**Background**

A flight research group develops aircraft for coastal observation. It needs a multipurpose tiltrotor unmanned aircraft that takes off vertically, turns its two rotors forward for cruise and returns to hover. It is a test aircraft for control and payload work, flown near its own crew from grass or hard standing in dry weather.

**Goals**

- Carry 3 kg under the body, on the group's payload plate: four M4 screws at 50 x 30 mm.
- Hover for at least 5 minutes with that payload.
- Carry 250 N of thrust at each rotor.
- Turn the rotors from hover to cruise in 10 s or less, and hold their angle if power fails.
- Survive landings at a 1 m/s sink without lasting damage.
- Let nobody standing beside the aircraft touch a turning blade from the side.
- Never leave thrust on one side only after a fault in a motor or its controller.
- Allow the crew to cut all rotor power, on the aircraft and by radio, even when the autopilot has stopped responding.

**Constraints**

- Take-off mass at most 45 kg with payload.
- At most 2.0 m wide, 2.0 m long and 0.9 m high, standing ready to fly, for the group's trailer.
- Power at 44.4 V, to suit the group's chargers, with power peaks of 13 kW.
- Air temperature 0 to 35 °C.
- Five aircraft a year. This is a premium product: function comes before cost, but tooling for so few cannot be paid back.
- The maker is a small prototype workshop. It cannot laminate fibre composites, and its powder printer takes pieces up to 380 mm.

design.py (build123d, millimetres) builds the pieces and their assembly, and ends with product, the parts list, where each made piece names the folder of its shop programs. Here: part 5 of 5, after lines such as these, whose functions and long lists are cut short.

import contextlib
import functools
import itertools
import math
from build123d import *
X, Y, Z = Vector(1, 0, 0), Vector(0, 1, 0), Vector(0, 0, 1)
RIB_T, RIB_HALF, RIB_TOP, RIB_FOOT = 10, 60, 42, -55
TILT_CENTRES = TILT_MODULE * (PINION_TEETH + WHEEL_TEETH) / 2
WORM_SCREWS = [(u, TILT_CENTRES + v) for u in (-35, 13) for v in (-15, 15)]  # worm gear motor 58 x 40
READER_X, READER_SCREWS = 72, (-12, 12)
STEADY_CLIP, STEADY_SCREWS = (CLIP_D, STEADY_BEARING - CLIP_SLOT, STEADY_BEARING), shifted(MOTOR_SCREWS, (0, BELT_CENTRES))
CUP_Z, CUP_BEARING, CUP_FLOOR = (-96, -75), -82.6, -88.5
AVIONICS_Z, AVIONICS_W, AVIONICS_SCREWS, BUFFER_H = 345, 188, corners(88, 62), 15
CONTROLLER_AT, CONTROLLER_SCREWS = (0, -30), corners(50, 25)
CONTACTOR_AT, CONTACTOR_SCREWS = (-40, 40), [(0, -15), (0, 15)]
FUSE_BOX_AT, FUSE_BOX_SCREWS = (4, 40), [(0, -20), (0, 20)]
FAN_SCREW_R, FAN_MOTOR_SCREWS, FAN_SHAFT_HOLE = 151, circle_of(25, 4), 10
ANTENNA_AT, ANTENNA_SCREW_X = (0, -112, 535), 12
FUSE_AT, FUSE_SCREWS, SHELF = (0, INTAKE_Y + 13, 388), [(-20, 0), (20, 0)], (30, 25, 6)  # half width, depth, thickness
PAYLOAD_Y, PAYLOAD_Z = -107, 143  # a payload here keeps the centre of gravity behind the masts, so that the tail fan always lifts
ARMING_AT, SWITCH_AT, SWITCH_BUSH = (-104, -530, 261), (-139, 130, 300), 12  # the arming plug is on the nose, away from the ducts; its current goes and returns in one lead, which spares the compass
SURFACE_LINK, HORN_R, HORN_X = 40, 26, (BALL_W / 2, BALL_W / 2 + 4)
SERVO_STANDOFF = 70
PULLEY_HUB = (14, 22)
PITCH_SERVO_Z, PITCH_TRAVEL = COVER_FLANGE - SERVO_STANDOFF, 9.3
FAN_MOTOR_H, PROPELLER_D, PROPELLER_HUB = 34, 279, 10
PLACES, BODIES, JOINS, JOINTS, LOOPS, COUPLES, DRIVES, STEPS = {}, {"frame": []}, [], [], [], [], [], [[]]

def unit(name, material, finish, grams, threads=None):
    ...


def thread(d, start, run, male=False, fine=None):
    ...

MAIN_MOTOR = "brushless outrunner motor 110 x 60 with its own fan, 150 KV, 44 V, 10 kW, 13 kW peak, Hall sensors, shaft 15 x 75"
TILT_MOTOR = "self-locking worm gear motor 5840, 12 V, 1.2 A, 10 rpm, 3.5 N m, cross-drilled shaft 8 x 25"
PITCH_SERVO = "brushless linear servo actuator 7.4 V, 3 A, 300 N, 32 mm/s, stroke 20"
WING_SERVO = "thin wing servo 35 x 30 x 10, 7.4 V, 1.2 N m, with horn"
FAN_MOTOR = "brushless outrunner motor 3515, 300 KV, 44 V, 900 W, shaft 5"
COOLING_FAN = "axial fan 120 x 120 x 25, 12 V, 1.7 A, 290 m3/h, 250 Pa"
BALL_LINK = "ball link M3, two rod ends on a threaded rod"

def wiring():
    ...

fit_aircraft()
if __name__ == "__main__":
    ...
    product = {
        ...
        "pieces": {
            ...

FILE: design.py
            "Tube plug": unit("tube end plug or cap, plug for tube dia. 16 x 1-2", "polyethylene", "black plastic", 1),
            "Rod bush": unit("wrapped plain bush 5 x 7 x 5, PTFE lined", "bronze", "bronze", 0.7),
            "Standoff M3x10": unit("hexagon standoff M3 x 10, male-female", "brass", "nickel", 2, [thread(3, (0, 0, 0), -Z * 6, True), thread(3, (0, 0, 10), -Z * 7)]),
            "Standoff M3x70": unit("hexagon standoff M3 x 70, male-female", "aluminium", "aluminium", 5, [thread(3, (0, 0, 0), -Z * 6, True), thread(3, (0, 0, SERVO_STANDOFF), -Z * 7)]),
            "Tray grommet": {**unit("rubber grommet for a 25 mm hole, 25 x 19, 2 mm panel", "rubber", "black rubber", 3), "flexible": True},
            "Loom grommet": {**unit("split rubber grommet for a 12 mm hole, grips a 5 mm cable, 12 mm wall", "rubber", "black rubber", 2), "flexible": True},
            "Battery pad": unit("self-adhesive foam strip 20 x 6", "foam", "black rubber", 2),
            "Bow liner": unit("self-adhesive rubber strip 16 x 3.5, EPDM, 70 Shore", "rubber", "black rubber", 1.5),
            "Cooling fan frame": unit(COOLING_FAN, "pbt, glass-filled", "black plastic", 125),
            "Cooling fan rotor": unit(COOLING_FAN, "pbt, glass-filled", "dark grey plastic", 85),
            "Panel nut": unit("hex lock nut M16x1, 19 across flats, 2.5 high", "brass", "nickel", 2.5, [thread(16, (0, 0, 0), Z * 2.5, fine=1)]),
            "Switch nut": unit("hex lock nut M12x0.75, 14 across flats, 2.5 high", "brass", "nickel", 1.2, [thread(SWITCH_BUSH, (0, 0, 0), Z * 2.5, fine=0.75)]),
            "Tray damper": unit("rubber buffer mount 15 x 15 M4, two studs 10 mm", "rubber NR on steel", "black rubber", 7, [thread(4, (0, 0, 0), -Z * 10, True), thread(4, (0, 0, BUFFER_H), Z * 10, True)]),
            "Motor stator": unit(MAIN_MOTOR, "copper on silicon steel", "black anodised", 1570, [thread(5, (u, v, 0), Z * 10) for u, v in STEADY_SCREWS]),
            "Motor rotor": unit(MAIN_MOTOR, "steel", "grey anodised", 1030),
            "Shaft pulley": unit("timing pulley HTD 8M, 28 teeth, 20 mm belt, bore 22, keyway", "aluminium 6061", "aluminium", 270, [thread(5, (13.8, 0, sum(PULLEY_HUB) / 2), X * 8)]),
            "Motor pulley": unit("timing pulley HTD 8M, 22 teeth, 20 mm belt, bore 15, keyway", "aluminium 6061", "aluminium", 175, [thread(5, (9.8, 0, sum(PULLEY_HUB) / 2), X * 8)]),
            "Belt": {**unit("timing belt round-tooth 8 mm, 20 wide, endless, 432 long, 54 teeth, carbon cords", "rubber", "black rubber", 50), "flexible": True},
            "Tilt motor": unit(TILT_MOTOR, "zinc alloy", "zinc alloy", 390, [thread(4, (u, v - TILT_CENTRES, 0), -Z * 8) for u, v in WORM_SCREWS]),
            "Tilt motor shaft": unit(TILT_MOTOR, "steel", "steel", 19),
            "Encoder ring": unit("magnetic encoder ring 69, bore 50, absolute", "steel", "black steel", 95),
            "Encoder reader": unit("absolute magnetic encoder reader 5 V 0.1 A, SSI", "zinc alloy", "black plastic", 32, [thread(3, (-RIB_HALF, v, 0), X * 8) for v in READER_SCREWS]),
            "Bevel gear": unit("mitre gear module 2.25, 20 teeth, bore 15, keyway, case-hardened and lapped, in matched pairs", "case-hardened steel", "blackened steel", 95),
            "Pitch servo": unit(PITCH_SERVO, "aluminium", "black anodised", 170),
            "Pitch servo rod": unit(PITCH_SERVO, "stainless steel", "steel", 17, [thread(5, (0, 0, CUP_Z[0] - PITCH_SERVO_Z), Z * 7, True)]),
            "Wing servo": unit(WING_SERVO, "aluminium", "black anodised", 28),
            "Servo horn": unit(WING_SERVO, "aluminium", "black anodised", 4, [thread(3, (HORN_X[0], -HORN_R, SURFACE_LINK), X * 4)]),
            "Surface link": unit(BALL_LINK, "steel and nylon", "black plastic", 3),
            "Port pitch link": unit(BALL_LINK, "steel and nylon", "black plastic", 3),
            "Starboard pitch link": unit(BALL_LINK, "steel and nylon", "black plastic", 3),
            "Link ball": unit(BALL_LINK, "steel", "steel", 1),
            "Fan stator": unit(FAN_MOTOR, "copper on silicon steel", "black anodised", 110, [thread(3, (x, y, 0), Z * 6) for x, y in FAN_MOTOR_SCREWS]),
            "Fan rotor": unit(FAN_MOTOR, "aluminium and steel", "grey anodised", 75, [thread(5, (0, 0, FAN_MOTOR_H + 8), Z * 10, True)]),
            "Tail propeller": unit("propeller 11 x 4.5 inch, three blades", "PA6-GF30", "grey plastic", 32),
            "Motor controller": unit("brushless speed controller 12S, 350 A, with precharge, governor, and current and voltage telemetry", "aluminium", "black anodised", 620, [thread(3, (x, y, 0), Z * 8) for x, y in CONTROLLER_SCREWS]),
            "Contactor": unit("sealed DC contactor 300 A, coil 12 V 0.5 A, holds down to 7 V", "PC", "black plastic", 230, [thread(3, (x, y, 0), Z * 8) for x, y in CONTACTOR_SCREWS]),
            "Main fuse": unit("bolt-down fuse 250 A 58 V in its holder", "PC", "black plastic", 85, [thread(3, (x, y, 0), Z * 8) for x, y in FUSE_SCREWS]),
            "Fuse box": unit("two-way holder with bolt-down fuses 30 A and 40 A, 58 V", "PC", "black plastic", 70, [thread(3, (x, y, 0), Z * 8) for x, y in FUSE_BOX_SCREWS]),
            "Master switch": unit("locking toggle switch, two poles, 20 A 50 V DC, sealed, 12 mm bush", "PA6", "black plastic", 40, [thread(SWITCH_BUSH, (0, 0, 0), Z * 14, True, 0.75)]),
            "Fan controller": unit("brushless speed controller 12S, 40 A", "aluminium", "black anodised", 60),
            "Autopilot": unit("autopilot 7.4 V with two supply inputs, inertial sensors, barometer, cell monitors and a 25 A servo rail", "PC", "dark grey plastic", 150),
            "Converter": unit("DC converter 44 V to 12 V 12 A and 7.4 V 25 A, outputs current-limited", "aluminium", "aluminium", 140),
            "Radio": unit("telemetry and control radio 7.4 V with antenna and a normally closed remote cut relay", "PC", "black plastic", 60),
            "Radio regulator": unit("low-drop DC regulator, 8 to 14 V in, 7.4 V 2 A out", "PC", "black plastic", 8),
            "Backup battery": unit("lithium iron phosphate pack 3S 9.9 V 2.1 Ah with protection and thermistor", "PC", "blue plastic", 170),
            "Backup regulator": unit("DC regulator 9.9 V to 7.4 V 20 A with a through output", "aluminium", "aluminium", 35),
            "Air data unit": unit("airspeed sensor with compass, 5 V", "PC", "black plastic", 15),
            "Servo distributor": unit("servo distributor 7.4 V 10 A, three keyed outputs", "PC", "black plastic", 10),
            "Battery": unit("lithium polymer pack 6S 22.2 V 30 Ah 25 C with protection, thermistor and keyed socket", "PC", "dark grey plastic", 3500),
            "Battery plug": unit("keyed anti-spark battery plug 250 A with cell and thermistor pins", "PA6", "yellow plastic", 55),
            "Antenna": unit("satellite antenna with receiver, 5 V", "ASA", "black plastic", 45, [thread(3, (way * ANTENNA_SCREW_X, 0, 0), Z * 6) for way in (1, -1)]),
            "Camera": unit("video camera 5 V with dome lens", "aluminium", "black plastic", 70),
            "Arming socket": unit("round panel socket 16 mm, four poles, 5 A", "PA6", "black plastic", 8, [thread(16, (0, 0, 0), -Z * 16, True, 1)]),
            "Arming plug": unit("shorting plug for the 16 mm socket, 5 A", "PA6", "red plastic", 5),
            "Duct socket": unit("round panel socket 16 mm, eight poles, 5 A each", "PA6", "black plastic", 8, [thread(16, (0, 0, 0), -Z * 16, True, 1)]),
            "Duct plug": unit("keyed angled plug for the 16 mm socket, eight poles, with cord grip", "PA6", "black plastic", 14),
        },
        "bodies": BODIES,
        "joins": JOINS,
        "joints": JOINTS,
        "loops": LOOPS,
        "couples": COUPLES,
        "drives": DRIVES,
        "tools": [{"on": "Mid hull-1", "at": [0, PAYLOAD_Y, 100], "payload_kg": 3}],
        "balances": True,
        # 44.4 V, 217 A in hover and 300 A for seconds: two 6S packs, each on a keyed plug, with the 250 A fuse in their series link; 35 mm2 leads to the contactor,
        #   10 mm2 jumpers feed the fuse box. Behind the contactor: 40 A, 4 mm2, the fan's controller, and three leads of 2.5 mm2 to the tail fan (20 A).
        #   Ahead of it: 30 A, 4 mm2, one pole of the master switch, the converter.
        # 9.9 V: the backup pack, through the other pole, to the tilt board and the backup regulator. It keeps the contactor shut and all axes working for ten minutes.
        # 12 V, 12 A: converter to the cooling fan (1.7 A) and the tilt board, where diodes join it with the backup. The board's two H-bridges (5 A fuse) drive the
        #   tilt motors (1.2 A, limited to 2.4 A); their worms are the brakes. The contactor's coil (0.5 A, 2 A fuse) runs through the arming plug and the remote cut,
        #   and through no logic: either stops all rotors, and the plug cuts the bridges too. From behind the same diodes a 2 A fuse feeds the radio's own regulator
        #   (7.4 V, 2 A), so that the remote cut doesn't hang on the autopilot's rail.
        # 7.4 V, 25 A: converter and backup regulator to the autopilot's two inputs and its servo rail; a lead to each elevator servo; to each duct
        #   a loom (7 A at most, on doubled pins) and a distributor, with a lead each to the pitch servo and two flap servos.
        # 5 V, 0.5 A: the board's regulator to both tilt encoders; the autopilot's own to the antenna, the camera and the air data unit.
        # The autopilot reads each pack's cells and thermistor through its plug, and current and voltage from the controller.
        "cables": wiring(),
        "order": STEPS[0],
        "show": [
            {"move": {"centre shaft": -720, "tail fan": 1440, "port tilt": 0, "starboard tilt": 0, "port collective": -8, "starboard collective": -8}, "seconds": 1.5, "steady": True},
            {"move": {"centre shaft": -1200, "tail fan": 2400, "port tilt": 0, "starboard tilt": 0, "port collective": -2, "starboard collective": -2, "port inner flap": 22, "port outer flap": 22, "starboard inner flap": -22, "starboard outer flap": -22}, "seconds": 1, "steady": True},
            {"move": {"centre shaft": -2160, "tail fan": 4320, "port tilt": 90, "starboard tilt": 90, "port collective": 7, "starboard collective": 7, "port inner flap": 0, "port outer flap": 0, "starboard inner flap": 0, "starboard outer flap": 0}, "seconds": 2, "steady": True},
            {"move": {"centre shaft": -2520, "port tilt": 90, "starboard tilt": 90, "port elevator": 20, "starboard elevator": 20}, "seconds": 0.75, "steady": True},
            {"move": {"centre shaft": -3240, "tail fan": 5760, "port tilt": 0, "starboard tilt": 0, "port elevator": 0, "starboard elevator": 0, "port collective": 0, "starboard collective": 0}, "seconds": 1.5, "steady": True},
        ],
        # The mass is an estimate, with 3 kg of payload.
        "spec": {"grams": 37000, "size": [1780, 1730, None], "volts": 44.4, "watts": 13000,
                 "loads": [{"on": f"Hub-{k}", "newtons": 250, "way": [0, 0, 1]} for k in (1, 2)]},
    }
